# Mobile UV disinfection robot

**Who needs it**
- Hospitals, clinics and schools that disinfect rooms between uses with few staff.
- It is sold by a specialist maker through dealers, who train users and repair on site. About 150 a year.

**What it is**
- A self-driving robot that carries lit UV-C lamps through an empty room, halts at set points and returns to its dock.

**Disinfection**
- 254 nm, ozone-free, all round.
- Treats a surface 2.5 m away in a ten-minute halt.
- Light source spans at least 0.6 to 1.1 m above the floor.

**Size and driving**
- Passes gaps 500 mm wide. At most 1,700 mm high and 55 kg.
- At least 0.7 m/s on level floor.
- Crosses 8 mm door sills. Stays upright on 1:12 ramps, driven up, down or across.
- Stops before a stair edge, forward and backward.
- One person can wheel it away by hand.

**Duty**
- 2.7 hours with the lamps lit, at an average of 280 W.
- Indoor use, IP20. Surfaces in the lamps' light must endure it.

**Safety and use**
- Lamps go out when a person comes within 4 m from any side, whether it is halted or moving.
- An emergency stop within a standing person's reach cuts lamps and drive.
- Touchscreen between 1.3 and 1.6 m above the floor.

**Service**
- Lamps of a standard type, changed by site staff without tools.
- A dealer changes the battery on site with hand tools.

**Must fit**
- The existing charging dock: sprung contacts at 187 mm (positive) and 165 mm (negative) above the floor, 29 V, 10 A, with a 38 kHz infrared beacon.

**Open**
- Processes and suppliers.

## Design

## What the room asks for

A tall light source has to stand on a base that passes a 500 mm gap. I keep the base at 450 mm, so that steering has about 25 mm to spare on each side. I plan for 47 kg, or 461 N. The load cases are a 1:12 ramp, a sill under one wheel, the whole weight on one tyre, and a push at the head. By estimate about 50 N at the head overturns the robot, so the frame sees no larger push there until it has the feet called for below.

## Six tubes round one column

Standard T8 tubes with G13 caps can be bought anywhere and come out with a quarter turn. The 1,200 mm size is about 305 mm longer than the 900 mm size and would make the robot 1,841 mm high, over the limit. I take 30 W tubes, 894.6 mm between cap faces. They stand in the open, and a bare one would scatter splinters and mercury if struck, so they are bought in shrunk-on fluoropolymer sleeves, 0.25 mm thick.

Bare, six of them would reach about 2.8 m in ten minutes, an estimate still to be tested, and the sleeves take some of that. Four would reach between 1.9 m (light falling with distance) and 2.3 m (with its square), short of 2.5 m.

The tubes stand on a 162 mm circle round a hexagonal aluminium extrusion, 124 mm across flats with 2 mm walls. It is the column's spine and houses three ballasts, one for two tubes. Folded ribs between the tubes carry barium sulphate white, which reflects the UV-C that common whites absorb. The lamp plates are 928 mm apart. Less two 16 mm holders, that leaves 896 mm, so a tube has 1.4 mm of play.

## Eyes in a slot

A lidar on the head would look over beds and chairs. One sunk in the front of the base would see about half the room. I cut a slot all round the base, from 247 mm up (256 mm at the very front) to 271 mm, and put the four posts that bridge it, with the cables, in one blind sector behind the scanner. That leaves a view of about 266 degrees.

The posts carry the whole tower. A 50 N push fore or aft, 1.18 m above them, gives 59 N m, or about 205 N on a post: 10 MPa in an M6 thread.

## Two sprung wheels among four castors

Drive wheels fixed rigidly between castors fail on a sill. With the front castors on 8 mm, the axle rises 8 × 172/299 = 4.6 mm and the tyres lose the floor. So each hub motor sits on its own trailing arm, pivoted 96 mm ahead of the axle, with 6 degrees or 10 mm of travel each way. A 45 N spring acts 146 mm from the pivot and gives 45 × 146/96 = 68 N at the tyre. With motor and arm, each tyre carries about 97 N, 42% of the weight between them.

- **Drive.** The ramp takes 461 × 0.083 = 38 N, rolling about 9 N and speeding up at 0.5 m/s² 24 N. That is 36 N a wheel, or 2.5 N m at 70 mm radius, against 4.7 N m rated. Grip at a friction of 0.42 is 81 N for the pair.
- **Brakes.** Two spring-applied brakes of 3.2 N m hold up to 91 N, as far as the tyres grip.
- **Pivot.** The whole weight on one tyre, 55 mm outboard of the arm, twists it with 25 N m. That puts 1.15 kN on each of two bushes 22 mm apart. The pivot's share of the weight adds about 80 N to one of them, which makes some 12 MPa on its 10 by 10 mm.

The castors stand as far out as they can swivel inside the skirt. Between each pair a fixed wheel, 3 mm off the floor, catches the robot if it pitches.

## Frame and skins for 150 a year

The floor plate (6 mm) and castor plate (8 mm) are laser-cut steel, which keeps the weight near the floor. Six turned aluminium posts carry the 5 mm aluminium sensor deck. The two arms and their forks are milled, because bores and seats must line up.

Large moulds would serve only 150 robots a year. The shell is therefore four panels of 3 mm ASA, cut flat and bent hot. Skirts, dome and head shell are vacuum-formed, which asks for draft and generous corners. The head's chin has an undercut that forming can't release, so it is printed and bonded in. Only the shell's lugs are moulded: eight a robot, 1,200 a year, from one small mould.

## Keeping light off people

While the robot stands, four infrared motion sensors under the head and a radar on top watch all round. Any of them clears a latch that puts the lamps out. On the move they would trip on the passing room, so they are masked. The computer then sends a pulse for each lidar scan that finds nobody, and the lamps go out when the pulses end. Behind the scanner only a sonar looks, to 2 m, helped by a tablet on the room's door that reports it shut.

The stop button has two contacts. Each cuts both lamps and drive, one through relays and the other through transistors.

## Power and cables

The battery is lithium iron phosphate, 25.6 V and 30 Ah, or 768 Wh. Two level contact strips, 72 mm long, sit at the dock's heights, so the robot may dock up to 30 mm off to either side. The strips are dead without a charger.

A 300 W inverter feeds the ballasts through relays. Motor leads arch with slack for the suspension. The head's cables climb the middle of the column, and the ballast carriers part them from the lamp leads. A fan draws air in at the slot, and it leaves through the column and a grille in the head.

## Building and mending

Chassis and tower are built apart. The tower is let down on the chassis, closing the two springs, and bolted from below. The battery, shells, dome, head and tubes follow. To change the battery, a dealer takes out four screws in the rear cover and four in the contact block, all M4, unplugs block and pack, and slides the pack out backward.

## Check against the brief

The model that follows doesn't yet have the changes called for below. All of them hold up its release.

- **Gap:** 450 mm wide, and 454 mm over the cover's screw heads as it turns; to be checked with the contact strip. **Height:** met, 1,536 mm.
- **Mass:** 47 kg by estimate, to be weighed. That leaves 8 kg for the changes called for here.
- **Speed:** met, 109 rpm on 140 mm wheels is 0.8 m/s.
- **Light:** 254 nm, ozone-free: met by the tubes bought. Height span: met, the glass runs from 0.47 to 1.34 m. All round: met, as the tubes stand 60 degrees apart and each shines past the ribs by over 60 degrees to either side. Reach of 2.5 m: to be tested with sleeved tubes. If light falls with distance, the 2.8 m estimated for bare ones lets the sleeves take 1 - 2.5/2.8 = 11% of it at most. Ageing tubes commonly lose 10 to 20% by themselves, so better reflectors and an early change of tubes must be worked out.
- **Sills:** to be tested. Backing over one is the doubtful case. If it sticks there, the computer must turn it round before sills marked on the map.
- **Ramps:** met driving straight. Up or down, with the centre of gravity 304 mm high by estimate, the brakes' 91 N shift the load by 304 × 91/461 = 60 mm at most, and castors lift at 0.58 × 127 = 74 mm. Across a slope, with the castors swung inward, one side lifts at 0.58 × 55/304, or 6 degrees, against 4.8. A bend at 0.5 m/s² would use up that margin. The dealer therefore marks ramps on the map, and there the computer keeps bends to 0.1 m/s², which counts as 0.6 degrees more slope, or 5.4 in all. That leaves only a tenth, so a tilt test must confirm it.
- **Stairs:** to be tested. Four sensors see the floor 350 mm ahead of the leading castors. A stop from full speed takes about 280 mm on a slick floor, by estimate, and it backs at only 0.2 m/s.
- **Wheeling by hand:** met on level floor while a button in the head is held, with power on and the stop button out. Rolling takes about 0.02 × 461 = 9 N, and a forward push at the head rocks it at 0.58 × 461 × 127/1,435 = 24 N. Missed on a ramp, where it must be pushed low down, since the 38 + 9 = 47 N needed could rock it if applied at the head. A detachable pull bar, kept by the dock, must therefore hook on low at the base, with a second such button in its grip; its hooks and the button's plug have to be worked out. With a flat battery, the hand charger must be plugged in.
- **Running time:** 768/280 = 2.7 hours with a new pack, to be tested. There is no reserve for ageing, and with the lamps at 9 A, the electronics at 1.9 A and the drive at 1 A it would draw about 305 W, or 2.5 hours. The pack must hold 305 × 2.7 = 824 Wh when aged, or 1,030 Wh new if age takes a fifth. Pack and tunnel can grow only forward, by 198 × 262/768 = 68 mm, so the wheel driver, 40 mm ahead of the tunnel, must make way; where to is still open.
- **IP20:** missed. The openings in the floor for castors and brakes are wider than the 12.5 mm probe. Guards inside the base must close them, and their shape has to be worked out, so that they clear the castors and arms as these swing. The probe would also pass the four 14 mm holes through which the drop sensors look, so the notches in the tower deck, right above them, are only 11 mm wide.
- **Surfaces in the light:** to be tested. Dome, chin and sensor holders are painted white and the lamp holders are a UV-stable type. The head shell is painted too, since its lower rim would otherwise face the lamps in bare ASA.
- **People within 4 m:** standing, to be tested. Moving, missed behind the robot, where the sonar ends at 2 m. It therefore does its long exposures halted. A second lidar must cover the 94 degrees behind to over 4 m; its place has to be worked out.
- **Emergency stop:** met, 1.53 m up, within the 0.6 to 1.7 m of ISO 13850. **Screen:** met, its glass from 1.40 to 1.50 m up.
- **Lamp change:** met, as the tubes are bought with their sleeves on. **Battery change:** met. **Dock:** to be tried with the contact strip.

The main weakness is a sideways push. The robot starts to rock at 0.58 × 461 × 55/1,435 = 10 N at the head and overturns at 46 to 50 N by estimate. That is the price of a slim base and independent wheels, and it falls short of the push test of IEC 60601-1. Feet must swing out by motor and lock wherever it stands and has room, and fold by hand so that it can still be wheeled away, their reach and the frame's load worked out for that test. There is also no bumper, and glass doors must be marked on the map. A contact strip round the skirts, slim enough for the gap and the dock, must stop the drive, and a front sonar see glass; the place and wiring of both have to be worked out.

design.py (build123d, millimetres) builds the pieces and their assembly, and ends with product, the parts list, where each made piece names the folder of its shop programs. Its other words: bodies: what moves as one, the first standing still; joins: how the copies of a body hold; joints: a tree, each at 0 in the pose drawn; stops: copies that meet at the end of a range; rolls: how it runs on the floor; springs: their two ends; order: each copy with the way it comes from, and how far; show: about six seconds of the product at work; along: threaded on before the wire is fixed; yearly: how many are made in a year; spec: the ratings, loads, sizes and flows of such a product; drives: what moves each axis; harnesses: wires and cables with their ends, holds and runs, cut to length. Part 1 of 4:

FILE: design.py
"""UV-C disinfection robot: a round differential-drive base, a column of six tubes, and a head with a touchscreen. +x is the front."""
import functools
import math

from build123d import *


# Holes, by thread
CLEAR = {3: 3.4, 4: 4.5, 6: 6.6}
SINK = {3: 6.72, 6: 13.44}  # ISO 10642 heads
CLINCH_HOLE = 5.4  # M4 clinch nut
STUD_HOLE = 4  # M4 clinch stud
STANDOFF_HOLE = 4.2  # M3 clinch standoff
STANDOFF_L = 12
INSERT_D, INSERT_L = 5, 6  # M4 heat-set insert
NUT_H, RING_T = 3.2, 0.8  # M4 nut and ring terminal
PILOT = 2.3  # for 2.9 tapping screws
LEAD_IN = 0.5

# Lower shell
BASE_R, PANEL_T = 225, 3
PANEL_BOTTOM, PANEL_TOP = 100, 247
SEAM_ANGLE, SEAM_GAP = 53, 0.12  # degrees from the front; degrees that each panel stands back from the seam
LIP_Z, LIP_FLAT, LIP_END = 256, 9, 18  # the rise over the window; half angles
DIP_Z, DIP_FLAT, DIP_END = 80, 14, 31  # the dip over each wheel; half angles
WINDOW_W, WINDOW_TOP, WINDOW_TIP = 118, 241, 186  # the triangle, before its corners are rounded
WINDOW_CORNER_R, WINDOW_TIP_R = 7, 32
WINDOW_PLAY, WINDOW_LAP, WINDOW_FRAME_T = 0.3, 4, 2
GLUE = 0.1
SKIRT_T, SKIRT_BOTTOM, SKIRT_KNEE, SKIRT_TOP = 2, 40, 53, 114
SKIRT_KNEE_R, SKIRT_FLAT_R, SKIRT_INNER_R, SKIRT_FILLET = 219, 197, 178, 6
SKIRT_RIM_R = BASE_R - PANEL_T - GLUE
SKIRT_DRAFT = (SKIRT_RIM_R - SKIRT_KNEE_R) / (SKIRT_TOP - SKIRT_KNEE)
SKIRT_SCREW_R, SKIRT_SCREW_FRONT, SKIRT_SCREW_SIDE = 186, 9, 32  # radius; degrees off each skirt's middle
LUG_R, LUG_W, LUG_H, LUG_DRAFT = 210, 24, 22, 0.6  # screw circle, width, height, degrees
KEY_HOLE_D = 8  # an M4 screw passes with its head
LUG_FRONT, LUG_SIDE = (18, 47), (33,)  # degrees off each panel's middle
HATCH_W, HATCH_H, HATCH_Z = 100, 98, 171  # the contact block's face, in the rear panel
COVER_HIGH, COVER_HIGH_Z, COVER_LOW = 18, 214, 42  # the rear shell is the cover of battery and fuses: its four screws, in degrees off its middle

# Chassis
FLOOR_T, SHELF_T, DECK_T = 6, 8, 5
FLOOR_R, FLOOR_EDGE = 194, 0.4
FLOOR_Z = SKIRT_BOTTOM + SKIRT_T
FLOOR_TOP = FLOOR_Z + FLOOR_T
FRONT_CASTOR, REAR_CASTOR = (147, 80), (-152, 70)  # as far out as they can swivel inside the skirt
CASTOR_D, CASTOR_W, CASTOR_H, CASTOR_TRAIL = 63.5, 24, 84, 20
CASTOR_TOP, CASTOR_TOP_T, CASTOR_PITCH, CASTOR_SWEEP = 60, 2.5, 48, 53
OPENING_R, OPENING_CORNER = 215.5, 9  # how far out the skirts' undersides are opened for the castors

# Against tipping, a fixed castor at each end stands just off the floor; the front one also takes the first part of a sill
HELPER_XS, HELPER_LIFT = (160, -183), 3
HELPER_D = 50  # wheel diameter
HELPER_W = 18  # tread width
HELPER_H = 69  # height from the wheel's underside to the plate's top
HELPER_L = 60  # plate length, along the way it rolls
HELPER_B = 60  # plate width
HELPER_T = 2  # thickness of plate and legs
HELPER_HX = 43  # hole spacing along the length
HELPER_HY = 43  # hole spacing across, to the slots' middles
HELPER_HOLE = 6.4  # width of the bolt holes
HELPER_SLOT = 7  # how far a bolt can shift in its slot, 0 for a round hole
HELPER_TURN = 45  # the slots' angle from the plate's length
HELPER_HUB = 22  # room between the legs, the hub's length
HELPER_AXLE = 6  # axle diameter
HELPER_RIM = 37  # inside diameter of the tread ring
HELPER_ROUND = 0.22  # rounding of the tread's edges, as a share of its width
HELPER_BLOCK_T = CASTOR_H - HELPER_H - HELPER_LIFT
HELPER_OPENING = (HELPER_D + 4, HELPER_HUB + 14)

# Frame
SHELF_R, SHELF_W, WAIST_L, WAIST_W = 210, 326, 150, 222  # the castor plate, and its waist between the wheels
SHELF_TOP = CASTOR_H + SHELF_T
POST_D, POST_THREAD, NOSE = 16, 16, (115, 0)
FRONT_POST, MIDDLE_POST, REAR_POST = (122, 124), (25, 100), (-87, 138)
DECK_R, DECK_Z = 218, 237
DECK_TOP = DECK_Z + DECK_T
SLOT_POSTS = [(x, side * y) for x, y in ((40, 98), (-104, 110)) for side in (1, -1)]
FRONT_WAY, REAR_WAY, WAY_D = (92, 0), (-76, -90), 30  # cable ways through both decks
TIE_SLOT, TIE_PITCH = (9, 4.5), 10  # two slots leave a bridge for a cable tie

# Wheels
WHEEL_R, WHEEL_W, WHEEL_Y, TYRE_EDGE = 70, 44, 184, 12
RIM_R, RIM_W = 56, 42
AXLE_D, AXLE_FLATS, AXLE_END = 17, 14, 73
BEARING_D, BEARING_W, BEARING_AT = 35, 10, (-18, 10)  # 6003
BRAKE_D = 70
BOOT_OUT, BOOT_UP = 7, 14  # where the motor's lead leaves its boot

# Suspension: each wheel follows the floor on a trailing arm of its own, which swings in a forked pivot block
PIVOT_X, PIVOT_Z, SWING = 96, 59, 6  # degrees each way, which is 10 at the wheels
PIVOT_D, PIVOT_L, PIVOT_THREAD_L, PIVOT_NECK_L, PIVOT_FIT = 10, 50, 13, 2.8, 0.02  # ISO 7379 shoulder screw, M8
PIVOT_PLAY, PIVOT_SUNK = 0.25, 5  # beside each bush's flange; how deep the shoulder sits in the outer cheek
BUSH_D, BUSH_L, BUSH_FLANGE_D, BUSH_FLANGE_T = 12, 10, 18, 1
CARRIER_Y, CARRIER_W, CARRIER_TOP, CARRIER_NOSE_R, CARRIER_NECK_X, TAIL_TOP, AXLE_SEAT_R = 129, 30, 88, 10, 44, 80, 4
HANGER_L, HANGER_PITCH, HANGER_THREAD, HANGER_BEVEL = 28, (16, 44), 14, 9.5  # the pivot blocks; the front castors swing past under the bevel
HANGER_TOP, HANGER_GAP = CASTOR_H - PIVOT_Z, CARRIER_W + 2 * (BUSH_FLANGE_T + PIVOT_PLAY)
INNER_CHEEK, OUTER_CHEEK, BRIDGE_T = 12, 18, 12
HANGER_IN, HANGER_OUT, PIVOT_SEAT = -HANGER_GAP / 2 - INNER_CHEEK, HANGER_GAP / 2 + OUTER_CHEEK, HANGER_GAP / 2 + PIVOT_SUNK  # outward from the arm's middle
CAP_L, CAP_T, CAP_PITCH, CLAMP_GAP = 46, 10, 30, 0.5
CAP_TOP = WHEEL_R - AXLE_FLATS / 2
BUFFER_D, BUFFER_T = 14, 4
SPRING_X, SPRING_Z = -50, TAIL_TOP - 3
SPRING_D, SPRING_WIRE, SPRING_L, SPRING_FREE, SPRING_COILS = 26, 2.2, 76, 104, 11  # 45 N each as fitted: the tyres carry 42% of the weight, and the rest steadies the tower on the castors
SPRING_SEAT_D, SPIGOT_D, SPIGOT_L = SPRING_D + 0.5, 21, 8
SEAT_Z = SPRING_Z + SPRING_L
BUMP_Z = SPRING_Z + (PIVOT_X - SPRING_X) * math.tan(math.radians(SWING))  # where the rising carrier meets its buffer

# Battery and base electrics
BATTERY, BATTERY_PLAY = (198, 142, 134), 1  # it slides out backward on the castor plate
HANDLE_W, HANDLE_OUT, HANDLE_T = 110, 30, 8
MOUTH_X, MOUTH_W, MOUTH_PITCH = -160, 192, (172, 74)  # the tunnel's rear flanges, and the contact block's screws in them
TUNNEL_T, TUNNEL_W, TUNNEL_SCREW_XS, TUNNEL_SCREW_Y = 2, 180, (-130, -55, 20), 83
END_TAB_W, END_TAB_H = 90, 40  # the tunnel's front stop
PAD, PAD_SQUEEZE = (80, 26, 6), 2
END_TAB_X = MOUTH_X + BATTERY[0] + PAD[2] - PAD_SQUEEZE
DRIVER, DRIVER_X, DRIVER_PITCH = (97, 150, 31), 132, (84, 140)
DRIVER_Z = CASTOR_H + STANDOFF_L
POWER_BOARD, POWER_BOARD_PITCH, POWER_BOARD_X, POWER_BOARD_UP = (150, 110), (140, 100), -75, 70  # on the tunnel's right wall
BLOCK_WALL, BLOCK_RIM, BLOCK_EAR_T, BLOCK_FACE = 4, 14, 5, BASE_R - 6  # sunk, so that contacts and rocker stay inside the shell's round
CONTACT, CONTACT_PITCH, CONTACT_ZS = (72, 12, 2), 48, (187, 165)
SWITCH_Y, SWITCH_Z, SWITCH_HOLE, SWITCH_PANEL = 30, 141, 20.2, 2  # switch, sonar and charging socket stand in one row
RECEIVER_Y, RECEIVER_Z = 20, 204
BARREL_D, BARREL_L, BARREL_PLAY, SONAR_D, BARREL_NUT_H = 12, 18, 0.3, 18, 4  # M12 x 1 and M18 x 1
LIDAR_X, LIDAR_D, LIDAR_H, LIDAR_BASE_H, LIDAR_PITCH = 162, 76, 41, 20, 40
BRACKET_T, BRACKET_DROP, BRACKET_PITCH = 2, 9, (44, 96)
BRACKET_TOP = DECK_Z - BRACKET_DROP
CAMERA, CAMERA_X, CAMERA_PITCH = (22, 56, 16), 202, 46

# Lidar slot, dome and collar
LINER_T, LINER_R = 2, 219.5
ISLAND_TOP, ISLAND_R, ISLAND_NOSE, ISLAND_APEX = 269, 190, 119, 168  # the liner's raised blind sector
BAND_T, BAND_Z, BAND_R, BAND_INNER_R, BAND_SCREW_R = 2, 271, 220.5, 198, 206
TOWER_Z, TOWER_R = BAND_Z + BAND_T, 214
TOWER_TOP = TOWER_Z + DECK_T
DOME_T, DOME_RIM_Z = 2.5, 296
BAND_TOP = DOME_RIM_Z + 6  # the dome laps outside the band, so that what runs down it drips off
DOME_FOOT, DOME_BELLY, DOME_SHOULDER = (227, 280), (204, 360), (159, 419)  # radius, height
COLLAR_T, COLLAR_FLAT_R, COLLAR_HOLE_R, COLLAR_EDGE = 0.8, 130, 117, 0.3
DOME_SCREW_R, NECK_R, MAGNET = 123.5, 128, (6, 2)

# Electrics under the dome
BOARD_T, BOARD_CORNER = 1.6, 3
DECK_BOARD, DECK_BOARD_X, DECK_BOARD_PITCH = (70, 110), 155, (60, 100)  # relay board in front, control board behind
DECK_BOARD_Z = TOWER_Z + STANDOFF_L
COMPUTER, INVERTER, SIDE_UNIT_Y = (110, 80, 36), (140, 80, 50), 148
EAR_L, EAR_T, EAR_PITCH = 12, 2, 56  # mounting ears of both
FAN, FAN_T, FAN_PITCH, FAN_BORE, FAN_R, FAN_ANGLE = 60, 15, 50, 57, 166, -41

# Four drop sensors look out through the lidar slot and see the floor 350 ahead of the leading castors and outside the tyres' track; a stop from full speed takes 280 on a slick floor
DROP_ANGLE, DROP_TILT = 25, 50  # degrees off the front and the rear; degrees off the plumb line
DROP_R, DROP_UP = 184, 14  # where a sensor passes through its bracket, over the tower deck
DROP_L, DROP_NOSE, DROP_EYE_D, DROP_NOTCH_W = 36, 9, 14, 11  # a finger would pass the trim band's holes, but not the tower deck's notches
DROP_BRACKET_W, DROP_BRACKET_T, DROP_SCREW_R, DROP_PITCH = 22, 3, 162, 11

# Column
LAMPS = 6
COLUMN_TURN = -9  # the first tube, off the front
COLUMN_Z, COLUMN_L = 438, 928
COLUMN_TOP = COLUMN_Z + COLUMN_L
PLATE_R, PLATE_T, PLATE_LAP = 104, 3, 6
NECK_Z = COLUMN_Z - 2 * PLATE_T
DOME_TOP = NECK_Z + PLATE_T + DOME_T
CORE_FLAT, CORE_WALL = 62, 2  # from the axis to each face
PORT_R, PORT_BOSS_D, PORT_D = 64.5, 11, 5  # screw ports in the core's corners
TOWER_POST_AF, TOWER_STUD_L, TOWER_RELIEF = 13, 17, (4.6, 2)
TOWER_POST_L = COLUMN_Z - PLATE_T - TOWER_TOP
SHEET_T, BEND_R = 1, 1
CUSHION_D, CUSHION_T, CUSHION_SQUEEZE = 14, 3, 0.5  # on top of each rib and carrier, so that the core alone spaces the lamp plates
CHANNEL_L = COLUMN_L - CUSHION_T + CUSHION_SQUEEZE
RIB_W, RIB_FACE, RIB_DEPTH, RIB_FOOT, RIB_SCREW_R = 41, 100, 39, 21, 87
SPINE_W, SPINE_FACE, SPINE_DEPTH, SPINE_FOOT, SPINE_SCREW_R = 38, 18, 14, 20, 30  # ballast carriers
SPINE_TIES = (420, 560, 700, 840)  # heights in the column, for lamp leads
HEAD_TIES = (70, 440, 580, 720, 860)  # and for the head's cables
LEAD_HOLE_R, LEAD_HOLE_D, CENTRE_HOLE_D = 48, 12, 20
FLUE_R, FLUE_D = 38, 26  # air passes up the core, over the ballasts
BALLAST, BALLAST_Z, BALLAST_PITCH = (26, 30, 250), 235, 266
TUBE_R, TUBE_D, TUBE_L, TUBE_CAP_L = 81, 26, 894.6, 14  # T8, IEC 60081
PIN_D, PIN_L, PIN_PITCH = 2.4, 7, 12.7  # G13, IEC 60061
HOLDER_D, HOLDER_H, HOLDER_CUT, HOLDER_STEM, HOLDER_WIRES = 27, 16, (14, 20), 12, 5  # 896 between the holders' faces

# Head
HEAD_R, HEAD_H, HEAD_WALL = 147, 137, 3
HEAD_DRAFT = 1  # degrees
HEAD_BEVEL, HEAD_EDGE = 25, 5
POD_W, POD_EDGE, POD_BLEND = 184, 6, 20
POD_BROW, POD_LEAN = 118.5, 29  # x of its top edge; degrees that its face leans back
CHIN_Z, CHIN_SLOPE = 31, 11  # the pod's tip, and the fall of its underside in degrees
CHIN_SEAM, CHIN_W, CHIN_CORNER = 34, 212, 5  # the chin is bonded in, as the forming can't have its undercut
CHIN_PLAY = 0.3  # at each end of the chin and round its lip; the glue fills it
CHIN_GROOVE, CHIN_BOSS_D, CHIN_BOSS_L = 1, 8, 13  # the upright seam under the pod; the bosses of two screws into the screen's clamps
SCREEN_W, SCREEN_H, SCREEN_T, SCREEN_DOWN = 171, 106, 1.5, 60  # the cover glass with its rim of sealing tape; its middle, down the face
DISPLAY_W, DISPLAY_H, DISPLAY_UP = 154, 86, 3
MODULE = (164.9, 100, 5.7)  # the stock outline of a 7 inch TFT panel
SCREEN_CASE, MODULE_PITCH, MODULE_SCREW_Y = (140, 70, 12), 120, -25  # its driver, on its back
SCREEN_BACK = -SCREEN_T - MODULE[2] - SCREEN_CASE[2]
CLAMP_W, CLAMP_T, CLAMP_FOOT_Y, CLAMP_SLOT, CHIN_SCREW_Z = 14, 1.5, -45, 6, -12
HEAD_FLOOR_T, HEAD_TAB_W, HEAD_TAB_GAP = 3, 16, 0.25
HEAD_SCREW_Z, HEAD_SCREW_ANGLES = 65, (-90, 90, 180)
LID_R, LID_T, LID_LAP = 110, 4, 14
LID_INSERT_D = 4  # M3
SENSOR_D, SENSOR_H, SENSOR_SCREW_R, CAP_SCREWS = 66, 29, 27, 4
RADAR_D, RADAR_H, RADAR_PITCH = 42, 18, 30
STOP_X, STOP_HOLE, STOP_HEAD, STOP_RISE, STOP_TRAVEL = -78, 16.3, (26, 11), 20, 4
GRILLE_ANGLE, GRILLE_Z, GRILLE_W, GRILLE_H, GRILLE_T = -141, 56, 56, 52, 2
VENT_D, VENT_PITCH = 14, (20, 18)
SPEAKER_X, SPEAKER_TURN, SPEAKER_D, SPEAKER_H, SPEAKER_PITCH = -122, -20, 34, 16, 46
RELEASE_ANGLE, RELEASE_Z, RELEASE_HOLE, RELEASE_TRAVEL = 155, 85, 16.2, 2.5  # the brakes' release button, in the back of the head

# Four infrared motion sensors look out from under the head, their lenses level with its rim. Their cones of 110 degrees take in all from the level down to the base,
# and face away from the tubes
EYES, EYE_R, EYE_DOWN, EYE_D, EYE_L = 4, 124, 35, 12, 26  # EYE_DOWN: degrees under the level
EYE_SLOT, EYE_SLOT_R = (32, 17), 118  # in the head's floor; it locates the holder
EYE_WALL, EYE_FLANGE, EYE_PITCH = 2, (36, 38, 3), 28

TOP_DOWN = (Align.CENTER, Align.CENTER, Align.MAX)
BOTTOM_UP = (Align.CENTER, Align.CENTER, Align.MIN)
FLIP = Rot(180, 0, 0)


def polar(r, angle):
    return r * math.cos(math.radians(angle)), r * math.sin(math.radians(angle))


def ring_of(r, count, first=0):
    return [polar(r, first + k * 360 / count) for k in range(count)]


def corners(x, y):
    return [(x, y), (x, -y), (-x, y), (-x, -y)]


def pattern(pitch, x=0, y=0):
    return [(x + u, y + v) for u, v in corners(pitch[0] / 2, pitch[1] / 2)]


def either_side(middle, offsets):
    return [middle + side * a for a in offsets for side in (-1, 1)]


def both_sides(*points):
    return [(x, side * y) for x, y in points for side in (1, -1)]


def drop_beam_r(z):
    """How far from the robot's axis a drop sensor's beam passes this height."""
    return DROP_R + (TOWER_TOP + DROP_UP - z) * math.tan(math.radians(DROP_TILT))


# Hole patterns that two pieces share
SKIRT_SCREWS = [polar(SKIRT_SCREW_R, a) for middle, off in ((0, SKIRT_SCREW_FRONT), (90, SKIRT_SCREW_SIDE), (-90, SKIRT_SCREW_SIDE)) for a in either_side(middle, [off])]
LUG_ANGLES = [a for middle, off in ((0, LUG_FRONT), (90, LUG_SIDE), (-90, LUG_SIDE)) for a in either_side(middle, off)]
LUG_SCREWS = [polar(LUG_R, a) for a in LUG_ANGLES]
FRAME_POSTS, SPRINGS = both_sides(FRONT_POST, MIDDLE_POST, REAR_POST), both_sides((SPRING_X, CARRIER_Y))
WAYS = [FRONT_WAY, REAR_WAY]
CASTOR_AXES, HELPER_AXES = both_sides(FRONT_CASTOR, REAR_CASTOR), [(x, 0) for x in HELPER_XS]
DROP_ANGLES = either_side(0, [DROP_ANGLE]) + either_side(180, [DROP_ANGLE])
DROP_EYES = [polar(drop_beam_r(BAND_Z + BAND_T / 2), a) for a in DROP_ANGLES]
BAND_SCREWS = ring_of(BAND_SCREW_R, 6, 30)
UNIT_SCREWS = pattern((COMPUTER[0] + EAR_L, EAR_PITCH), 0, SIDE_UNIT_Y) + pattern((INVERTER[0] + EAR_L, EAR_PITCH), 0, -SIDE_UNIT_Y)
FAN_AT = Rot(0, 0, FAN_ANGLE) * Pos(FAN_R, 0)
EARTH_SCREWS, COLUMN_EARTH = [(-38, -90), (24, -50)], polar(50, -60)
RIB_TURN = 180 / LAMPS  # ribs and the core's corners stand between the tubes
TOWER_POSTS = ring_of(PORT_R, LAMPS, COLUMN_TURN + RIB_TURN)
DECK_TIES = {"bus 1": (-45, 15, 0), "bus 2": (45, 5, 0), "relays 1": (-30, -36, 10), "relays 2": (45, -22, 0), "fan 1": (-46, -70, -10), "fan 2": (25, -80, 0),
             "mains": (85, -56, 15), "data": (112, 80, 90), "drop 1": (-60, 74, 15), "drop 2": (55, 70, -15), "drop 3": (118, -24, -90)}  # x, y, heading of the bundle
UNDER_TIE = (-135, -104, 0)  # in the sensor deck
SCREEN_AT = Plane((POD_BROW + SCREEN_DOWN * math.sin(math.radians(POD_LEAN)), 0, HEAD_H - SCREEN_DOWN * math.cos(math.radians(POD_LEAN))),
                  (0, 1, 0), (math.cos(math.radians(POD_LEAN)), 0, math.sin(math.radians(POD_LEAN))))
CHIN_AT = Plane((POD_BROW + (HEAD_H - CHIN_Z) * math.tan(math.radians(POD_LEAN)), 0, CHIN_Z)).rotated((0, -CHIN_SLOPE, 0))
MODULE_SCREWS = [(x, MODULE_SCREW_Y) for x in either_side(0, [MODULE_PITCH / 2])]
CHIN_SCREW_AT = Pos(0, CLAMP_FOOT_Y, CHIN_SCREW_Z) * Rot(90, 0, 0)  # under a clamp's foot, z pointing down the screen
CHIN_SCREWS = [Pos(x, 0) * CHIN_SCREW_AT for x, _ in MODULE_SCREWS]
EYE_ANGLES = [(k + 0.5) * 360 / EYES for k in range(EYES)]
EYE_AT = Pos(EYE_R, 0) * Rot(0, 90 + EYE_DOWN, 0) * Pos(0, 0, -EYE_L)  # a motion sensor's back; z looks out through its lens
EYE_SCREWS = [tuple((Rot(0, 0, a) * Pos(*p)).position)[:2] for a in EYE_ANGLES for p in both_sides((EYE_SLOT_R, EYE_PITCH / 2))]
LID_SCREWS = ring_of(LID_R - LID_LAP / 2, 4, 45)
SPEAKER_AT = Rot(0, 0, SPEAKER_TURN) * Pos(SPEAKER_X, 0)


# ---------------------------------------------------------------- shared sketches and bodies

def facing(r, angle, z):
    """A plane that looks outward from the robot's axis; its x is level and its y is up."""
    return Plane((*polar(r, angle), z), (*polar(1, angle + 90), 0), (*polar(1, angle), 0))


def holes(points, d):
    with BuildSketch() as sketch:
        with Locations(*points):
            Circle(d / 2)
    return sketch.sketch


def tie_slots(places):
    with BuildSketch() as sketch:
        with Locations(*[Location((x, y), heading) for x, y, heading in places]):
            with GridLocations(0, TIE_PITCH, 1, 2):
                SlotOverall(*TIE_SLOT)
    return sketch.sketch


def turned(points):
    """A solid of revolution about z, from (radius, z) corners."""
    with BuildPart() as part:
        with BuildSketch(Plane.XZ):
            with BuildLine():
                Polyline(*points, close=True)
            make_face()
        revolve(axis=Axis.Z)
    return part.part


def folded(points, t, r):
    """The section of a folded sheet, from the corners of its middle line."""
    with BuildSketch() as section:
        with BuildLine():
            FilletPolyline(*points, radius=r + t / 2)
        trace(line_width=t)
    return section.sketch


def arc_length(angle):
    return math.radians(angle) * (BASE_R - PANEL_T / 2)


def draped(blank, outer_r, t):
    """A flat blank (x round the robot, y up) bent to a cylinder about z, with its middle at +x."""
    mid = outer_r - t / 2

    def prism(wire):
        def at(x):
            seen = lambda p: Vector(x, x * math.tan(p.X / mid), p.Y)
            edges = []
            for e in wire.order_edges():
                square = e.geom_type == GeomType.LINE and min(abs((e % 0).X), abs((e % 0).Y)) < 1e-6
                edges.append(Edge.make_line(seen(e @ 0), seen(e @ 1)) if square else Edge.make_spline([seen(e @ (k / 8)) for k in range(9)], parameters=list(range(9))))
            return Wire(edges)
        return Solid.make_loft([at(outer_r / 2), at(outer_r + t)], ruled=True)

    face, box = blank.face(), blank.bounding_box()
    with BuildPart() as part:
        add(turned([(outer_r - t, box.min.Y - t), (outer_r, box.min.Y - t), (outer_r, box.max.Y + t), (outer_r - t, box.max.Y + t)]), rotation=(0, 0, 180))
        add(prism(face.outer_wire()), mode=Mode.INTERSECT)
        for wire in face.inner_wires():
            add(prism(wire), mode=Mode.SUBTRACT)
    return part.part


def panel_blank(half_angle, plain_z, shaped_z, step_z=None, flat=0, end=0):
    """A panel in the flat. Its shaped edge steps to step_z in the middle, by two S-curves."""
    half = arc_length(half_angle - SEAM_GAP)
    with BuildSketch() as blank:
        with BuildLine():
            Polyline((0, plain_z), (half, plain_z), (half, shaped_z), (arc_length(end), shaped_z))
            if step_z:
                middle = (arc_length(flat + end) / 2, (shaped_z + step_z) / 2)
                TangentArc((arc_length(end), shaped_z), middle, tangent=(-1, 0))
                TangentArc((arc_length(flat), step_z), middle, tangent=(1, 0))
                Line((arc_length(flat), step_z), (0, step_z))
            mirror(about=Plane.YZ)
        make_face()
    return blank.sketch


def window_outline(grow=0):
    with BuildSketch() as outline:
        Polygon((0, WINDOW_TIP), (WINDOW_W / 2, WINDOW_TOP), (-WINDOW_W / 2, WINDOW_TOP), align=None)
        fillet(outline.vertices().sort_by(Axis.Y)[0], WINDOW_TIP_R)
        fillet(outline.vertices().group_by(Axis.Y)[-1], WINDOW_CORNER_R)
        if grow:
            offset(amount=grow)
    return outline.sketch


def wheel_openings():
    """What the floor and the skirts leave free for tyres and castors."""
    with BuildSketch() as openings:
        add(holes(CASTOR_AXES, 2 * (CASTOR_SWEEP - OPENING_CORNER)))
        Circle(OPENING_R - OPENING_CORNER, mode=Mode.INTERSECT)
        offset(amount=OPENING_CORNER)
        with GridLocations(0, 2 * WHEEL_Y, 1, 2):
            RectangleRounded(2 * WHEEL_R + 4, WHEEL_W + 4, TYRE_EDGE + 2)
        with Locations(*HELPER_AXES):
            RectangleRounded(*HELPER_OPENING, OPENING_CORNER)
    return openings.sketch


# ---------------------------------------------------------------- skin of the base

def front_panel_blank():
    return panel_blank(SEAM_ANGLE, PANEL_BOTTOM, PANEL_TOP, LIP_Z, LIP_FLAT, LIP_END) - window_outline()


def rear_panel_blank():
    with BuildSketch() as blank:
        add(panel_blank(SEAM_ANGLE, PANEL_BOTTOM, PANEL_TOP))
        with Locations((0, HATCH_Z)):
            RectangleRounded(HATCH_W + 3, HATCH_H + 1.5, 7, mode=Mode.SUBTRACT)
    return blank.sketch


def high_cover_screws(middle=0, depth=0):
    """Places on the rear panel's outside, or so deep under it, with z pointing out."""
    return [facing(BASE_R - depth, a, COVER_HIGH_Z).location for a in either_side(middle, [COVER_HIGH])]


def skirt_radius(z):
    return SKIRT_RIM_R + SKIRT_DRAFT * (z - SKIRT_TOP)


def low_cover_screws(middle=0, depth=0):
    """The same on the rear skirt, level with the castor plate."""
    z = CASTOR_H + SHELF_T / 2
    return [facing(skirt_radius(z), a, z).location * Rot(math.degrees(math.atan(SKIRT_DRAFT)), 0, 0) * Pos(0, 0, -depth) for a in either_side(middle, [COVER_LOW])]


def side_panel_blank():
    return panel_blank(90 - SEAM_ANGLE, PANEL_TOP, PANEL_BOTTOM, DIP_Z, DIP_FLAT, DIP_END)


def window_blank():
    return window_outline(-WINDOW_PLAY)


def window_frame_blank():
    return window_outline(WINDOW_LAP) - window_outline(-WINDOW_LAP)


def make_front_panel():
    return draped(front_panel_blank(), BASE_R, PANEL_T)


def make_rear_panel():
    shell = draped(rear_panel_blank(), BASE_R, PANEL_T)
    with BuildPart() as panel:
        add(shell)
        with Locations(*high_cover_screws()):
            Hole(CLEAR[4] / 2, 2 * PANEL_T)
    return panel.part


def make_side_panel():
    return draped(side_panel_blank(), BASE_R, PANEL_T)


def make_window():
    return draped(window_blank(), BASE_R, PANEL_T)


def make_window_frame():
    return draped(window_frame_blank(), BASE_R - PANEL_T, WINDOW_FRAME_T)  # the pane's ledge


def skirt_body(inset=0, top=SKIRT_TOP):
    """The pan from which the skirts are cut, solid; with inset, the room inside it."""
    slope = math.atan2(SKIRT_KNEE - SKIRT_BOTTOM, SKIRT_KNEE_R - SKIRT_FLAT_R)
    floor, knee = SKIRT_BOTTOM + inset, SKIRT_KNEE + inset * math.tan(math.pi / 4 - slope / 2)
    with BuildPart() as pan:
        with BuildSketch(Plane.XZ):
            with BuildLine():
                edge = (skirt_radius(top) - inset, top)
                FilletPolyline((0, floor), (SKIRT_FLAT_R - inset * math.tan(slope / 2), floor), (SKIRT_KNEE_R - inset, knee), edge, radius=SKIRT_FILLET - inset)
                Polyline(edge, (0, top), (0, floor))
            make_face()
        revolve(axis=Axis.Z)
    return pan.part.rotate(Axis.Z, 180)


def skirt_outline(middle, half_angle):
    """A skirt seen from above, turned so that its middle lies at +x."""
    with BuildSketch() as outline:
        Polygon((0, 0), polar(2 * BASE_R, SEAM_GAP - half_angle), polar(2 * BASE_R, half_angle - SEAM_GAP), align=None)
        Circle(SKIRT_INNER_R, mode=Mode.SUBTRACT)
        add(wheel_openings(), rotation=-middle, mode=Mode.SUBTRACT)
        add(holes(SKIRT_SCREWS, CLEAR[4]), rotation=-middle, mode=Mode.SUBTRACT)
    return outline.sketch


def skirt(outline):
    with BuildPart() as part:
        add(skirt_body())
        add(skirt_body(SKIRT_T, SKIRT_TOP + 1), mode=Mode.SUBTRACT)
        extrude(outline, 2 * SKIRT_TOP, dir=(0, 0, 1), mode=Mode.INTERSECT)
    return part.part


def front_skirt_outline():
    return skirt_outline(0, SEAM_ANGLE)


def rear_skirt_outline():
    return skirt_outline(180, SEAM_ANGLE)


def side_skirt_outline():
    return skirt_outline(90, 90 - SEAM_ANGLE)


def make_front_skirt():
    return skirt(front_skirt_outline())


def make_rear_skirt():
    with BuildPart() as part:
        add(skirt(rear_skirt_outline()))
        with Locations(*low_cover_screws()):
            Hole(CLEAR[4] / 2, 2 * SKIRT_T)
    return part.part


def make_side_skirt():
    return skirt(side_skirt_outline())


def make_shell_lug():
    """A pad that is bonded inside a panel, with a boss on a web that hangs from the sensor deck. The origin is the insert's mouth."""
    inside = BASE_R - PANEL_T
    with BuildPart() as lug:
        with BuildSketch() as plan:
            with Locations(Location((-LUG_R, 0), 180)):
                Circle(inside)
                Circle(inside - PANEL_T, mode=Mode.SUBTRACT)
            Rectangle(2 * LUG_W, LUG_W, mode=Mode.INTERSECT)
            Circle(INSERT_D + 0.5)
            Rectangle(inside - LUG_R - 1, PANEL_T, align=(Align.MIN, Align.CENTER))
            fillet(plan.vertices(), 1.2)
        extrude(amount=-LUG_H, taper=LUG_DRAFT)
        Hole(INSERT_D / 2, INSERT_L + 1)
        with BuildSketch(Plane.XY.offset(-INSERT_L - 1)):  # cored from below
            Circle(INSERT_D / 2)
        extrude(amount=-LUG_H, taper=-2 * LUG_DRAFT, mode=Mode.SUBTRACT)
    return lug.part


def liner_island(inset=0):
    """The liner's raised blind sector, solid, standing on the sensor deck."""
    def outline(back):
        with BuildSketch() as sketch:
            apex = ISLAND_APEX - back * math.sqrt(2)
            nose = ISLAND_NOSE - back
            Polygon((nose, nose - apex), (nose, apex - nose), (-BASE_R, apex + BASE_R), (-BASE_R, -apex - BASE_R), align=None)
            Circle(ISLAND_R - back, mode=Mode.INTERSECT)
            fillet(sketch.vertices(), 25 - back)
        return sketch.sketch.face()

    height, draft = ISLAND_TOP - DECK_TOP - inset, math.tan(math.radians(5))
    with BuildPart() as island:
        loft([outline(inset), Pos(0, 0, height) * outline(inset + height * draft)], ruled=True)
        fillet(island.edges().group_by(Axis.Z)[-1], 5 - inset)
    return island.part


def liner_openings():
    return holes([REAR_WAY, (FRONT_WAY[0] - 2, 0)], WAY_D + 10) + holes(SLOT_POSTS, POST_D + 2) + holes([(LIDAR_X, 0)], LIDAR_D + 4)


def make_slot_liner():
    with BuildPart() as liner:
        Cylinder(LINER_R, LINER_T, align=BOTTOM_UP)
        add(liner_island())
        add(liner_island(LINER_T), mode=Mode.SUBTRACT)
        extrude(liner_openings() + holes(LUG_SCREWS, CLEAR[4]), ISLAND_TOP - DECK_TOP, mode=Mode.SUBTRACT)
    return liner.part


def band_body(inset=0, height=BAND_TOP - BAND_Z):
    draft = math.tan(math.radians(3))
    foot = BAND_R - inset - (BAND_TOP - BAND_Z - inset) * draft
    with BuildPart() as pan:
        with Locations((0, 0, inset)):
            Cone(foot, foot + (height - inset) * draft, height - inset, align=BOTTOM_UP)
        fillet(pan.edges().group_by(Axis.Z)[0], 4.5 - inset)
    return pan.part


def make_trim_band():
    with BuildPart() as band:
        add(band_body())
        add(band_body(BAND_T), mode=Mode.SUBTRACT)
        Hole(BAND_INNER_R)
        extrude(holes(BAND_SCREWS, CLEAR[4]) + holes(LUG_SCREWS, KEY_HOLE_D) + holes(DROP_EYES, DROP_EYE_D), 2 * BAND_T, mode=Mode.SUBTRACT)
    return band.part


def dome_section(inset=0):
    """Half of the dome's section, solid, and run on below its rim; with inset, the room inside it."""
    with BuildSketch() as section:
        with BuildLine():
            ThreePointArc(DOME_FOOT, DOME_BELLY, DOME_SHOULDER)
            Polyline(DOME_SHOULDER, (COLLAR_FLAT_R, DOME_TOP), (-20, DOME_TOP), (-20, DOME_FOOT[1]), DOME_FOOT)
        make_face()
        fillet([v for v in section.vertices() if v.X > 0 and v.Y > DOME_BELLY[1]], 6)
        if inset:
            offset(amount=-inset)
        split(bisect_by=Plane.YZ)
    return section.sketch


def make_dome():
    with BuildPart() as dome:
        with BuildSketch(Plane.XZ):
            add(dome_section())
            add(dome_section(DOME_T), mode=Mode.SUBTRACT)
            Rectangle(3 * BASE_R, 2 * DOME_RIM_Z, mode=Mode.SUBTRACT)
        revolve(axis=Axis.Z)
        with Locations((0, 0, DOME_TOP)):
            Hole(COLLAR_HOLE_R + 1)
            with Locations(*ring_of(DOME_SCREW_R, LAMPS)):
                CounterSinkHole(CLEAR[3] / 2, SINK[3] / 2, 2 * DOME_T, 90)
            with Locations(*ring_of(DOME_SCREW_R, LAMPS, RIB_TURN)):
                Hole((MAGNET[0] + GLUE) / 2, 2 * DOME_T)
    return dome.part


def collar_line():
    """The collar's inside, from its hole to its rim, as (radius, z) with the flat at z = 0."""
    with BuildLine() as line:
        FilletPolyline((COLLAR_HOLE_R, 0), (COLLAR_FLAT_R + 1, 0), (DOME_SHOULDER[0] + 1, DOME_SHOULDER[1] - DOME_TOP), radius=4)
    return line.wire()


def make_collar():
    inside = collar_line()
    rim, way = inside @ 1, inside % 1
    out = Vector(-way.Y, way.X) * COLLAR_T
    with BuildPart() as collar:
        with BuildSketch(Plane.XZ) as section:
            with BuildLine():
                add(inside)
                FilletPolyline((COLLAR_HOLE_R, COLLAR_T), (COLLAR_FLAT_R + 1 + COLLAR_T * out.X / (COLLAR_T + out.Y), COLLAR_T), rim + out, radius=4 + COLLAR_T)
                Line(rim, rim + out)
                Line((COLLAR_HOLE_R, 0), (COLLAR_HOLE_R, COLLAR_T))
            make_face()
            outward = section.vertices().sort_by(Axis.X)
            fillet(outward[:2] + outward[-2:], COLLAR_EDGE)  # hole and rim, where a hand lifts it off
        revolve(axis=Axis.Z)
    return collar.part


# ---------------------------------------------------------------- column

def core_section():
    with BuildSketch() as section:
        RegularPolygon(CORE_FLAT, LAMPS, major_radius=False, rotation=RIB_TURN)
        fillet(section.vertices(), 3)
        with BuildSketch(mode=Mode.SUBTRACT) as void:
            RegularPolygon(CORE_FLAT - CORE_WALL, LAMPS, major_radius=False, rotation=RIB_TURN)
            add(holes(ring_of(PORT_R, LAMPS, RIB_TURN), PORT_BOSS_D), mode=Mode.SUBTRACT)
            fillet(void.vertices(), 2)
    return section.sketch


def make_column_core():
    with BuildPart() as core:
        extrude(core_section(), COLUMN_L)
        extrude(holes(ring_of(PORT_R, LAMPS, RIB_TURN), PORT_D), COLUMN_L, mode=Mode.SUBTRACT)
        with Locations(*[(x, y, z) for x, y in ring_of(PORT_R, LAMPS, RIB_TURN) for z in (0, COLUMN_L)]):
            Cylinder(3, 2 * POST_THREAD, mode=Mode.SUBTRACT)  # M6
    return core.part


def channel(width, depth, foot, nut_at):
    """A folded channel between the lamp plates, its back on x = 0 and its legs toward +x, with a foot folded in at each end."""
    outer = BEND_R + SHEET_T

    def fold(span, reach):
        with BuildSketch() as section:
            with Locations((reach, 0)):
                RectangleRounded(2 * reach, span, outer)
                RectangleRounded(2 * reach - 2 * SHEET_T, span - 2 * SHEET_T, BEND_R, mode=Mode.SUBTRACT)
            split(bisect_by=Plane.YZ.offset(reach), keep=Keep.BOTTOM)
        return section.sketch

    with BuildPart() as part:
        with BuildSketch(Plane.XY.offset(CHANNEL_L / 2)):
            add(fold(width, depth))
        extrude(amount=CHANNEL_L / 2 - outer - SHEET_T / 2, both=True)
        with BuildSketch(Plane.XZ):
            with Locations((0, CHANNEL_L / 2)):
                add(fold(CHANNEL_L, foot))
        extrude(amount=width / 2 - outer - SHEET_T / 2, both=True)
        with Locations((nut_at, 0, 0), (nut_at, 0, CHANNEL_L)):
            Hole(CLINCH_HOLE / 2, outer)
    return part.part


def make_reflector_rib():
    return channel(RIB_W, RIB_DEPTH, RIB_FOOT, RIB_FACE - RIB_SCREW_R)


def ballast_carrier_cuts():
    """In the carrier's back: x across it, y up."""
    return holes([(0, BALLAST_Z + side * BALLAST_PITCH / 2) for side in (-1, 1)], CLINCH_HOLE) + tie_slots([(0, z, 90) for z in SPINE_TIES + HEAD_TIES])


def make_ballast_carrier():
    with BuildPart() as carrier:
        add(channel(SPINE_W, SPINE_DEPTH, SPINE_FOOT, SPINE_SCREW_R - SPINE_FACE))
        with BuildSketch(Plane.YZ):
            add(ballast_carrier_cuts())
        extrude(amount=SHEET_T, mode=Mode.SUBTRACT)
    return carrier.part


def make_cushion():
    with BuildPart() as cushion:
        Cylinder(CUSHION_D / 2, CUSHION_T, align=BOTTOM_UP)
        Hole(CLEAR[4] / 2)
    return cushion.part


def make_lamp_plate():
    with BuildPart() as plate:
        with BuildSketch():
            Circle(PLATE_R)
            Circle(CENTRE_HOLE_D / 2, mode=Mode.SUBTRACT)
            with PolarLocations(TUBE_R, LAMPS):
                RectangleRounded(*HOLDER_CUT, 1.5, mode=Mode.SUBTRACT)
            for r, count, d in ((PORT_R, LAMPS, CLEAR[6]), (RIB_SCREW_R, LAMPS, CLEAR[4]), (SPINE_SCREW_R, LAMPS // 2, CLEAR[4]), (LEAD_HOLE_R, LAMPS // 2, LEAD_HOLE_D)):
                add(holes(ring_of(r, count, RIB_TURN), d), mode=Mode.SUBTRACT)
            add(holes(ring_of(FLUE_R, LAMPS // 2, -RIB_TURN), FLUE_D) + holes([COLUMN_EARTH], STUD_HOLE), mode=Mode.SUBTRACT)
        extrude(amount=PLATE_T)
    return plate.part


def make_neck_ring():
    """Six tabs hold it to the lower lamp plate, by the ribs' screws."""
    with BuildPart() as ring:
        with BuildSketch():
            Circle(NECK_R)
            Circle(PLATE_R - PLATE_LAP, mode=Mode.SUBTRACT)
            with PolarLocations(RIB_SCREW_R + 10, LAMPS, RIB_TURN):
                SlotOverall(38, 18)
            add(holes(ring_of(RIB_SCREW_R, LAMPS, RIB_TURN), CLEAR[4]), mode=Mode.SUBTRACT)
            add(holes(ring_of(DOME_SCREW_R, LAMPS), 3), mode=Mode.SUBTRACT)
        extrude(amount=PLATE_T)
    return ring.part


# ---------------------------------------------------------------- head

def head_radius(z):
    return HEAD_R - z * math.tan(math.radians(HEAD_DRAFT))


def on_head(angle, z, depth=0):
    """A place on the drum's outside, or so deep under it, with z pointing out."""
    return facing(head_radius(z), angle, z).location * Rot(-HEAD_DRAFT, 0, 0) * Pos(0, 0, -depth)


@functools.cache
def hood_body(inset=0):
    """The drum and its screen pod, solid, with the pod run on downward; with inset, the room inside."""
    def outline(z, r):
        front = POD_BROW + (HEAD_H - z) * math.tan(math.radians(POD_LEAN)) - inset / math.cos(math.radians(POD_LEAN))
        with BuildSketch(Plane.XY.offset(z)) as section:
            Circle(r)
            split(bisect_by=Plane.YZ.offset(front - POD_EDGE), keep=Keep.BOTTOM)
            Rectangle(front, POD_W - 2 * (inset + HEAD_R - head_radius(z)), align=(Align.MIN, Align.CENTER))
            fillet(section.vertices().group_by(Axis.X)[0], POD_BLEND + inset)
            fillet(section.vertices().group_by(Axis.X)[-1], POD_EDGE - inset)
        return section.sketch.face()

    knee, ease, top = HEAD_H - HEAD_BEVEL - inset * (math.sqrt(2) - 1), 2.5 - inset / 5, HEAD_H - inset
    with BuildPart() as hood:
        wall = [outline(z, head_radius(z) - inset) for z in (-8, knee - ease)]
        bevel = [outline(z, head_radius(knee) - inset - (z - knee)) for z in (knee + ease / math.sqrt(2), top)]
        loft(wall + bevel, ruled=True)
        fillet(hood.edges().group_by(Axis.Z)[-1], HEAD_EDGE - inset)
    return hood.part


def chin_zone(more=0, play=0):
    """All that lies on the chin's side of its seam; play comes off each end."""
    with BuildPart() as zone:
        with BuildSketch(Plane.YZ):
            RectangleRounded(CHIN_W + 2 * (more - play), 2 * (CHIN_SEAM + more), CHIN_CORNER + more)
        extrude(amount=2 * HEAD_R)
    return zone.part

def make_head_shell():
    with BuildPart() as shell:
        add(hood_body())
        add(hood_body(HEAD_WALL), mode=Mode.SUBTRACT)
        Box(4 * HEAD_R, 4 * HEAD_R, HEAD_H, align=TOP_DOWN, mode=Mode.SUBTRACT)
        add(chin_zone(), mode=Mode.SUBTRACT)
        with BuildSketch(SCREEN_AT):
            add(screen_rebate())
        extrude(amount=SCREEN_T, both=True, mode=Mode.SUBTRACT)
        with BuildSketch(SCREEN_AT):
            add(screen_opening())
        extrude(amount=-HEAD_WALL - 1, mode=Mode.SUBTRACT)
        with BuildSketch(Plane.XY.offset(HEAD_H)):
            Circle(LID_R - LID_LAP)
            add(holes(LID_SCREWS, LID_INSERT_D))
        extrude(amount=-HEAD_WALL - 1, mode=Mode.SUBTRACT)
        with Locations(*[on_head(a, HEAD_SCREW_Z) for a in HEAD_SCREW_ANGLES]):
            Hole(CLEAR[4] / 2, 2 * HEAD_WALL)
        with Locations(on_head(RELEASE_ANGLE, RELEASE_Z)):
            Hole(RELEASE_HOLE / 2, 2 * HEAD_WALL)
        with Locations(on_head(GRILLE_ANGLE, GRILLE_Z)), Locations(*pattern(VENT_PITCH)):
            Hole(VENT_D / 2, 2 * HEAD_WALL)
    return shell.part


def screen_rebate():
    with BuildSketch() as rebate:
        RectangleRounded(SCREEN_W + 0.6, SCREEN_H + 0.6, 3.3)
    return rebate.sketch


def screen_opening():
    with BuildSketch() as opening:
        RectangleRounded(MODULE[0] + 1.6, MODULE[1] + 1.6, 1.6)  # clear of the panel's square corners
    return opening.sketch


def chin_body(inset=0):
    """The head, solid, with the room under the pod cut away."""
    with BuildPart() as hollow:
        with BuildSketch(CHIN_AT.offset(inset)):
            Rectangle(2 * HEAD_R, 3 * HEAD_R)
        extrude(amount=-HEAD_H)
        with Locations((0, 0, -HEAD_H)):
            Cone(head_radius(-HEAD_H) - inset + GLUE, head_radius(HEAD_H) - inset + GLUE, 2 * HEAD_H, rotation=(0, 0, 180), align=BOTTOM_UP, mode=Mode.SUBTRACT)
        fillet(hollow.edges().filter_by(GeomType.ELLIPSE).sort_by(Axis.Z)[-1], POD_EDGE + inset)
    return hood_body(inset) - hollow.part


def make_head_chin():
    """Closes the pod from below and seats on the top of the shell's notch; a lip runs up inside the shell for the glue, a gap-filling epoxy."""
    with BuildPart() as chin:
        add(chin_body() & chin_zone(play=CHIN_PLAY))
        add(chin_body(HEAD_WALL + CHIN_PLAY) & chin_zone(4))
        add(chin_body(HEAD_WALL + 1.5), mode=Mode.SUBTRACT)
        Box(4 * HEAD_R, 4 * HEAD_R, HEAD_H, align=TOP_DOWN, mode=Mode.SUBTRACT)
        with Locations(on_head(0, 0)):
            Box(CHIN_GROOVE, 2 * (CHIN_Z - 10), 2 * CHIN_GROOVE, mode=Mode.SUBTRACT)
        with BuildSketch(SCREEN_AT):
            add(screen_opening())
        extrude(amount=-SCREEN_T - MODULE[2], mode=Mode.SUBTRACT)
        with Locations(*[SCREEN_AT.location * place for place in CHIN_SCREWS]):
            Cylinder(CHIN_BOSS_D / 2, CHIN_BOSS_L, align=BOTTOM_UP)
            Hole(CLEAR[3] / 2, CHIN_BOSS_L + 1)
    return chin.part


def head_tab():
    """The middle line of a tab that is folded up from the head's floor, as (radius, z)."""
    inside = HEAD_WALL + HEAD_FLOOR_T / 2 + HEAD_TAB_GAP
    low, high = PLATE_T + HEAD_FLOOR_T / 2, HEAD_SCREW_Z + HEAD_TAB_W / 2
    return [(HEAD_R - 15, low), (head_radius(low) - inside, low), (head_radius(high) - inside, high)]


def head_floor_outline():
    with BuildSketch() as floor:
        Circle(HEAD_R - HEAD_WALL - 2)
        Circle(PLATE_R - PLATE_LAP, mode=Mode.SUBTRACT)
        with PolarLocations(RIB_SCREW_R, LAMPS // 2, COLUMN_TURN - RIB_TURN):  # three tongues reach over the ribs' screws to those of the core
            SlotCenterToCenter(2 * (RIB_SCREW_R - PORT_R), 24)
            Circle(KEY_HOLE_D / 2 + 0.5, mode=Mode.SUBTRACT)
        add(holes(TOWER_POSTS[1::2], CLEAR[6]), mode=Mode.SUBTRACT)
        with Locations(*[Rot(0, 0, a) * Pos(head_tab()[0][0], 0) for a in HEAD_SCREW_ANGLES]):
            Rectangle(20, HEAD_TAB_W + 2 * HEAD_FLOOR_T, align=(Align.MIN, Align.CENTER), mode=Mode.SUBTRACT)
        with PolarLocations(EYE_SLOT_R, EYES, EYE_ANGLES[0]):
            SlotOverall(*EYE_SLOT, mode=Mode.SUBTRACT)
        add(holes(EYE_SCREWS, 3), mode=Mode.SUBTRACT)  # M3
        with Locations(SPEAKER_AT):
            with GridLocations(6, 0, 4, 1):
                SlotOverall(20, 3, rotation=90, mode=Mode.SUBTRACT)
            with GridLocations(0, SPEAKER_PITCH, 1, 2):
                Circle(1.5, mode=Mode.SUBTRACT)  # M3
    return floor.sketch


def make_head_floor():
    with BuildPart() as floor:
        with BuildSketch(Plane.XY.offset(PLATE_T)):
            add(head_floor_outline())
        extrude(amount=HEAD_FLOOR_T)
        with BuildSketch(*[Plane.XZ.rotated((0, 0, a)) for a in HEAD_SCREW_ANGLES]):
            add(folded(head_tab(), HEAD_FLOOR_T, HEAD_FLOOR_T))
        extrude(amount=HEAD_TAB_W / 2, both=True)
        with Locations(*[on_head(a, HEAD_SCREW_Z) for a in HEAD_SCREW_ANGLES]):
            Hole(CLINCH_HOLE / 2, 10)
    return floor.part


def make_sensor_holder():
    """Lies on the head's floor and fills its slot; a motion sensor is bonded into the slanting sleeve, against the lip at its end."""
    with BuildPart() as holder:
        with Locations(EYE_AT * Pos(0, 0, -EYE_WALL)):
            Cylinder(EYE_D / 2 + EYE_WALL, EYE_L + EYE_WALL, align=BOTTOM_UP)
        split(bisect_by=Plane.XY.offset(PLATE_T + HEAD_FLOOR_T))
        with BuildSketch(Plane.XY.offset(PLATE_T + HEAD_FLOOR_T)), Locations((EYE_SLOT_R, 0)):
            RectangleRounded(*EYE_FLANGE[:2], 8)
            with GridLocations(0, EYE_PITCH, 1, 2):
                Circle(CLEAR[3] / 2, mode=Mode.SUBTRACT)
        extrude(amount=EYE_FLANGE[2])
        with BuildSketch(Plane.XY.offset(PLATE_T)), Locations((EYE_SLOT_R, 0)):
            SlotOverall(EYE_SLOT[0] - 0.6, EYE_SLOT[1] - 0.6)
        extrude(amount=HEAD_FLOOR_T)
        chamfer(holder.edges().group_by(Axis.Z)[0], LEAD_IN)
        with Locations(EYE_AT):
            Cylinder(EYE_D / 2 + GLUE, 2 * EYE_L, align=BOTTOM_UP, mode=Mode.SUBTRACT)
            Hole(EYE_D / 2 - 1, EYE_WALL)
    return holder.part


def make_head_lid():
    with BuildPart() as lid:
        with BuildSketch():
            Circle(LID_R)
            Circle(9, mode=Mode.SUBTRACT)
            add(holes([(STOP_X, 0)], STOP_HOLE), mode=Mode.SUBTRACT)
            add(holes(ring_of(SENSOR_SCREW_R, CAP_SCREWS) + ring_of(RADAR_PITCH / 2, 2, 90), CLEAR[3]), mode=Mode.SUBTRACT)
        extrude(amount=LID_T)
        with Locations(*[(x, y, LID_T) for x, y in LID_SCREWS]):
            CounterSinkHole(CLEAR[3] / 2, SINK[3] / 2, counter_sink_angle=90)
    return lid.part


def make_sensor_cap():
    with BuildPart() as cap:
        Cylinder(SENSOR_D / 2, SENSOR_H, align=BOTTOM_UP)
        fillet(cap.edges().group_by(Axis.Z)[-1], 3)
        with BuildSketch():
            Circle(SENSOR_D / 2 - 2)
            with PolarLocations(SENSOR_SCREW_R + 3, CAP_SCREWS):
                SlotOverall(13, 7, mode=Mode.SUBTRACT)
        extrude(amount=SENSOR_H - 2, mode=Mode.SUBTRACT)
        extrude(holes(ring_of(SENSOR_SCREW_R, CAP_SCREWS), PILOT), 12, mode=Mode.SUBTRACT)
    return cap.part


GRILLE_R = head_radius(GRILLE_Z - GRILLE_H / 2) + GRILLE_T


def vent_grille_blank():
    with BuildSketch() as blank:
        RectangleRounded(GRILLE_W, GRILLE_H, 6)
        with GridLocations(0, 5, 1, 7):
            SlotOverall(GRILLE_W - 18, 2.5, mode=Mode.SUBTRACT)
    return blank.sketch


def make_vent_grille():
    return draped(vent_grille_blank(), GRILLE_R, GRILLE_T)


def screen_clamp_line():
    """The middle of the sheet, as y and z on the screen."""
    back, foot = SCREEN_BACK - CLAMP_T / 2, CLAMP_FOOT_Y + CLAMP_T / 2
    return [(MODULE_SCREW_Y + CLAMP_W / 2, back), (foot, back), (foot, CHIN_SCREW_Z + CHIN_BOSS_D / 2)]


def make_screen_clamp():
    """An angle that ties the screen's back to the chin."""
    with BuildPart() as clamp:
        with BuildSketch(Plane.YZ):
            add(folded(screen_clamp_line(), CLAMP_T, CLAMP_T))
        extrude(amount=CLAMP_W / 2, both=True)
        with BuildSketch(Plane.XY.offset(SCREEN_BACK)), Locations((0, MODULE_SCREW_Y)):
            SlotOverall(CLAMP_SLOT, CLEAR[3], rotation=90)
        extrude(amount=-CLAMP_T, mode=Mode.SUBTRACT)
        with Locations(CHIN_SCREW_AT):
            Hole(1.5, CLAMP_T)  # M3
    return clamp.part


# ---------------------------------------------------------------- chassis

SPACER_SCREWS = FRAME_POSTS[2:] + [NOSE]
CASTOR_SCREWS = [p for castor in CASTOR_AXES for p in pattern((CASTOR_PITCH, CASTOR_PITCH), *castor)]
HELPER_SCREWS = [p for helper in HELPER_AXES for p in pattern((HELPER_HX, HELPER_HY), *helper)]
PIVOTS = both_sides((PIVOT_X, CARRIER_Y))
HANGER_SCREWS = [p for pivot in PIVOTS for p in pattern(HANGER_PITCH, *pivot)]
TUNNEL_SCREWS = both_sides(*[(x, TUNNEL_SCREW_Y) for x in TUNNEL_SCREW_XS])
SHELF_STANDOFFS = pattern(DRIVER_PITCH, DRIVER_X)
WALL_STANDOFFS = pattern(POWER_BOARD_PITCH, POWER_BOARD_X, POWER_BOARD_UP)  # x, and height over the castor plate
MOUTH_SCREWS = pattern(MOUTH_PITCH, 0, HATCH_Z)  # y, z
DROP_SCREWS = [tuple((Rot(0, 0, a) * Pos(*p)).position)[:2] for a in DROP_ANGLES for p in both_sides((DROP_SCREW_R, DROP_PITCH / 2))]
DECK_STANDOFFS = pattern(DECK_BOARD_PITCH, DECK_BOARD_X) + pattern(DECK_BOARD_PITCH, -DECK_BOARD_X)
BRACKET_SCREWS = pattern(BRACKET_PITCH, LIDAR_X)
LIDAR_SCREWS = pattern((LIDAR_PITCH, LIDAR_PITCH), LIDAR_X)
LIDAR_SOCKET = (-8, 6)
CAMERA_SCREWS = [(CAMERA_X, side * CAMERA_PITCH / 2) for side in (1, -1)]
FAN_SCREWS = [tuple((FAN_AT * Pos(*p)).position)[:2] for p in pattern((FAN_PITCH, FAN_PITCH))]


def floor_plate_outline():
    with BuildSketch() as outline:
        Circle(FLOOR_R)
        add(wheel_openings(), mode=Mode.SUBTRACT)
        with GridLocations(0, 2 * WHEEL_Y, 1, 2):
            Rectangle(BRAKE_D + 6, 2 * WHEEL_Y - WAIST_W, mode=Mode.SUBTRACT)  # brakes and axle caps sink into these
        with Locations((REAR_CASTOR[0], 0)):
            Rectangle(FLOOR_R, 2 * REAR_CASTOR[1], align=(Align.MAX, Align.CENTER), mode=Mode.SUBTRACT)
        sharp = [v for v in outline.vertices() if abs(v.Y) > 1 and (math.hypot(v.X, v.Y) > FLOOR_R - 0.1 or abs(v.X) < BRAKE_D / 2 + 4 or v.X < REAR_CASTOR[0] + 0.1)]
        fillet(sharp, 3)
        add(holes(FRAME_POSTS[:2], POST_D), mode=Mode.SUBTRACT)  # the front posts' screws pass with their heads
    return outline.sketch


def make_floor_plate():
    with BuildPart() as plate:
        with BuildSketch():
            add(floor_plate_outline())
        extrude(amount=FLOOR_T)
        chamfer(plate.edges().filter_by(Plane.XY), FLOOR_EDGE)  # hands reach under it to lift the robot
        extrude(holes(SPACER_SCREWS, CLEAR[6]) + holes(SKIRT_SCREWS, 4), FLOOR_T, mode=Mode.SUBTRACT)
    return plate.part


COVER_THREAD = 10


def castor_plate_outline():
    with BuildSketch() as outline:
        Circle(SHELF_R)
        Rectangle(2 * BASE_R, SHELF_W, mode=Mode.INTERSECT)
        with Locations(*[Rot(0, 0, a) for a in either_side(180, [COVER_LOW])]):  # ears for the rear shell
            Rectangle(skirt_radius(CASTOR_H) - SKIRT_T - GLUE, 16, align=(Align.MIN, Align.CENTER))
        with Locations(HELPER_AXES[1]):  # a tail for the rear helper
            Rectangle(HELPER_L + 4, HELPER_B + 4)
        with GridLocations(0, SHELF_W, 1, 2):
            Rectangle(WAIST_L, SHELF_W - WAIST_W, mode=Mode.SUBTRACT)
        with GridLocations(0, WAIST_W, 1, 2):  # the motors' boots rise into these
            Rectangle(26, 4 * BOOT_OUT + 6, mode=Mode.SUBTRACT)
        fillet([v for v in outline.vertices() if abs(v.Y) > 1], 3)
    return outline.sketch


def make_castor_plate():
    with BuildPart() as plate:
        with BuildSketch():
            add(castor_plate_outline())
            add(holes(FRAME_POSTS, CLEAR[6]) + holes(SHELF_STANDOFFS, STANDOFF_HOLE), mode=Mode.SUBTRACT)
            add(holes(CASTOR_SCREWS + HELPER_SCREWS + [NOSE], 6) + holes(TUNNEL_SCREWS, 4), mode=Mode.SUBTRACT)  # tapped
        extrude(amount=SHELF_T)
        with Locations(*[(x, y, SHELF_T) for x, y in HANGER_SCREWS]):  # the screws' cones set the pivot blocks square
            CounterSinkHole(CLEAR[6] / 2, SINK[6] / 2, counter_sink_angle=90)
        with Locations((0, 0, -CASTOR_H)), Locations(*low_cover_screws(180, SKIRT_T)):
            Hole(2, COVER_THREAD)  # M4
    return plate.part
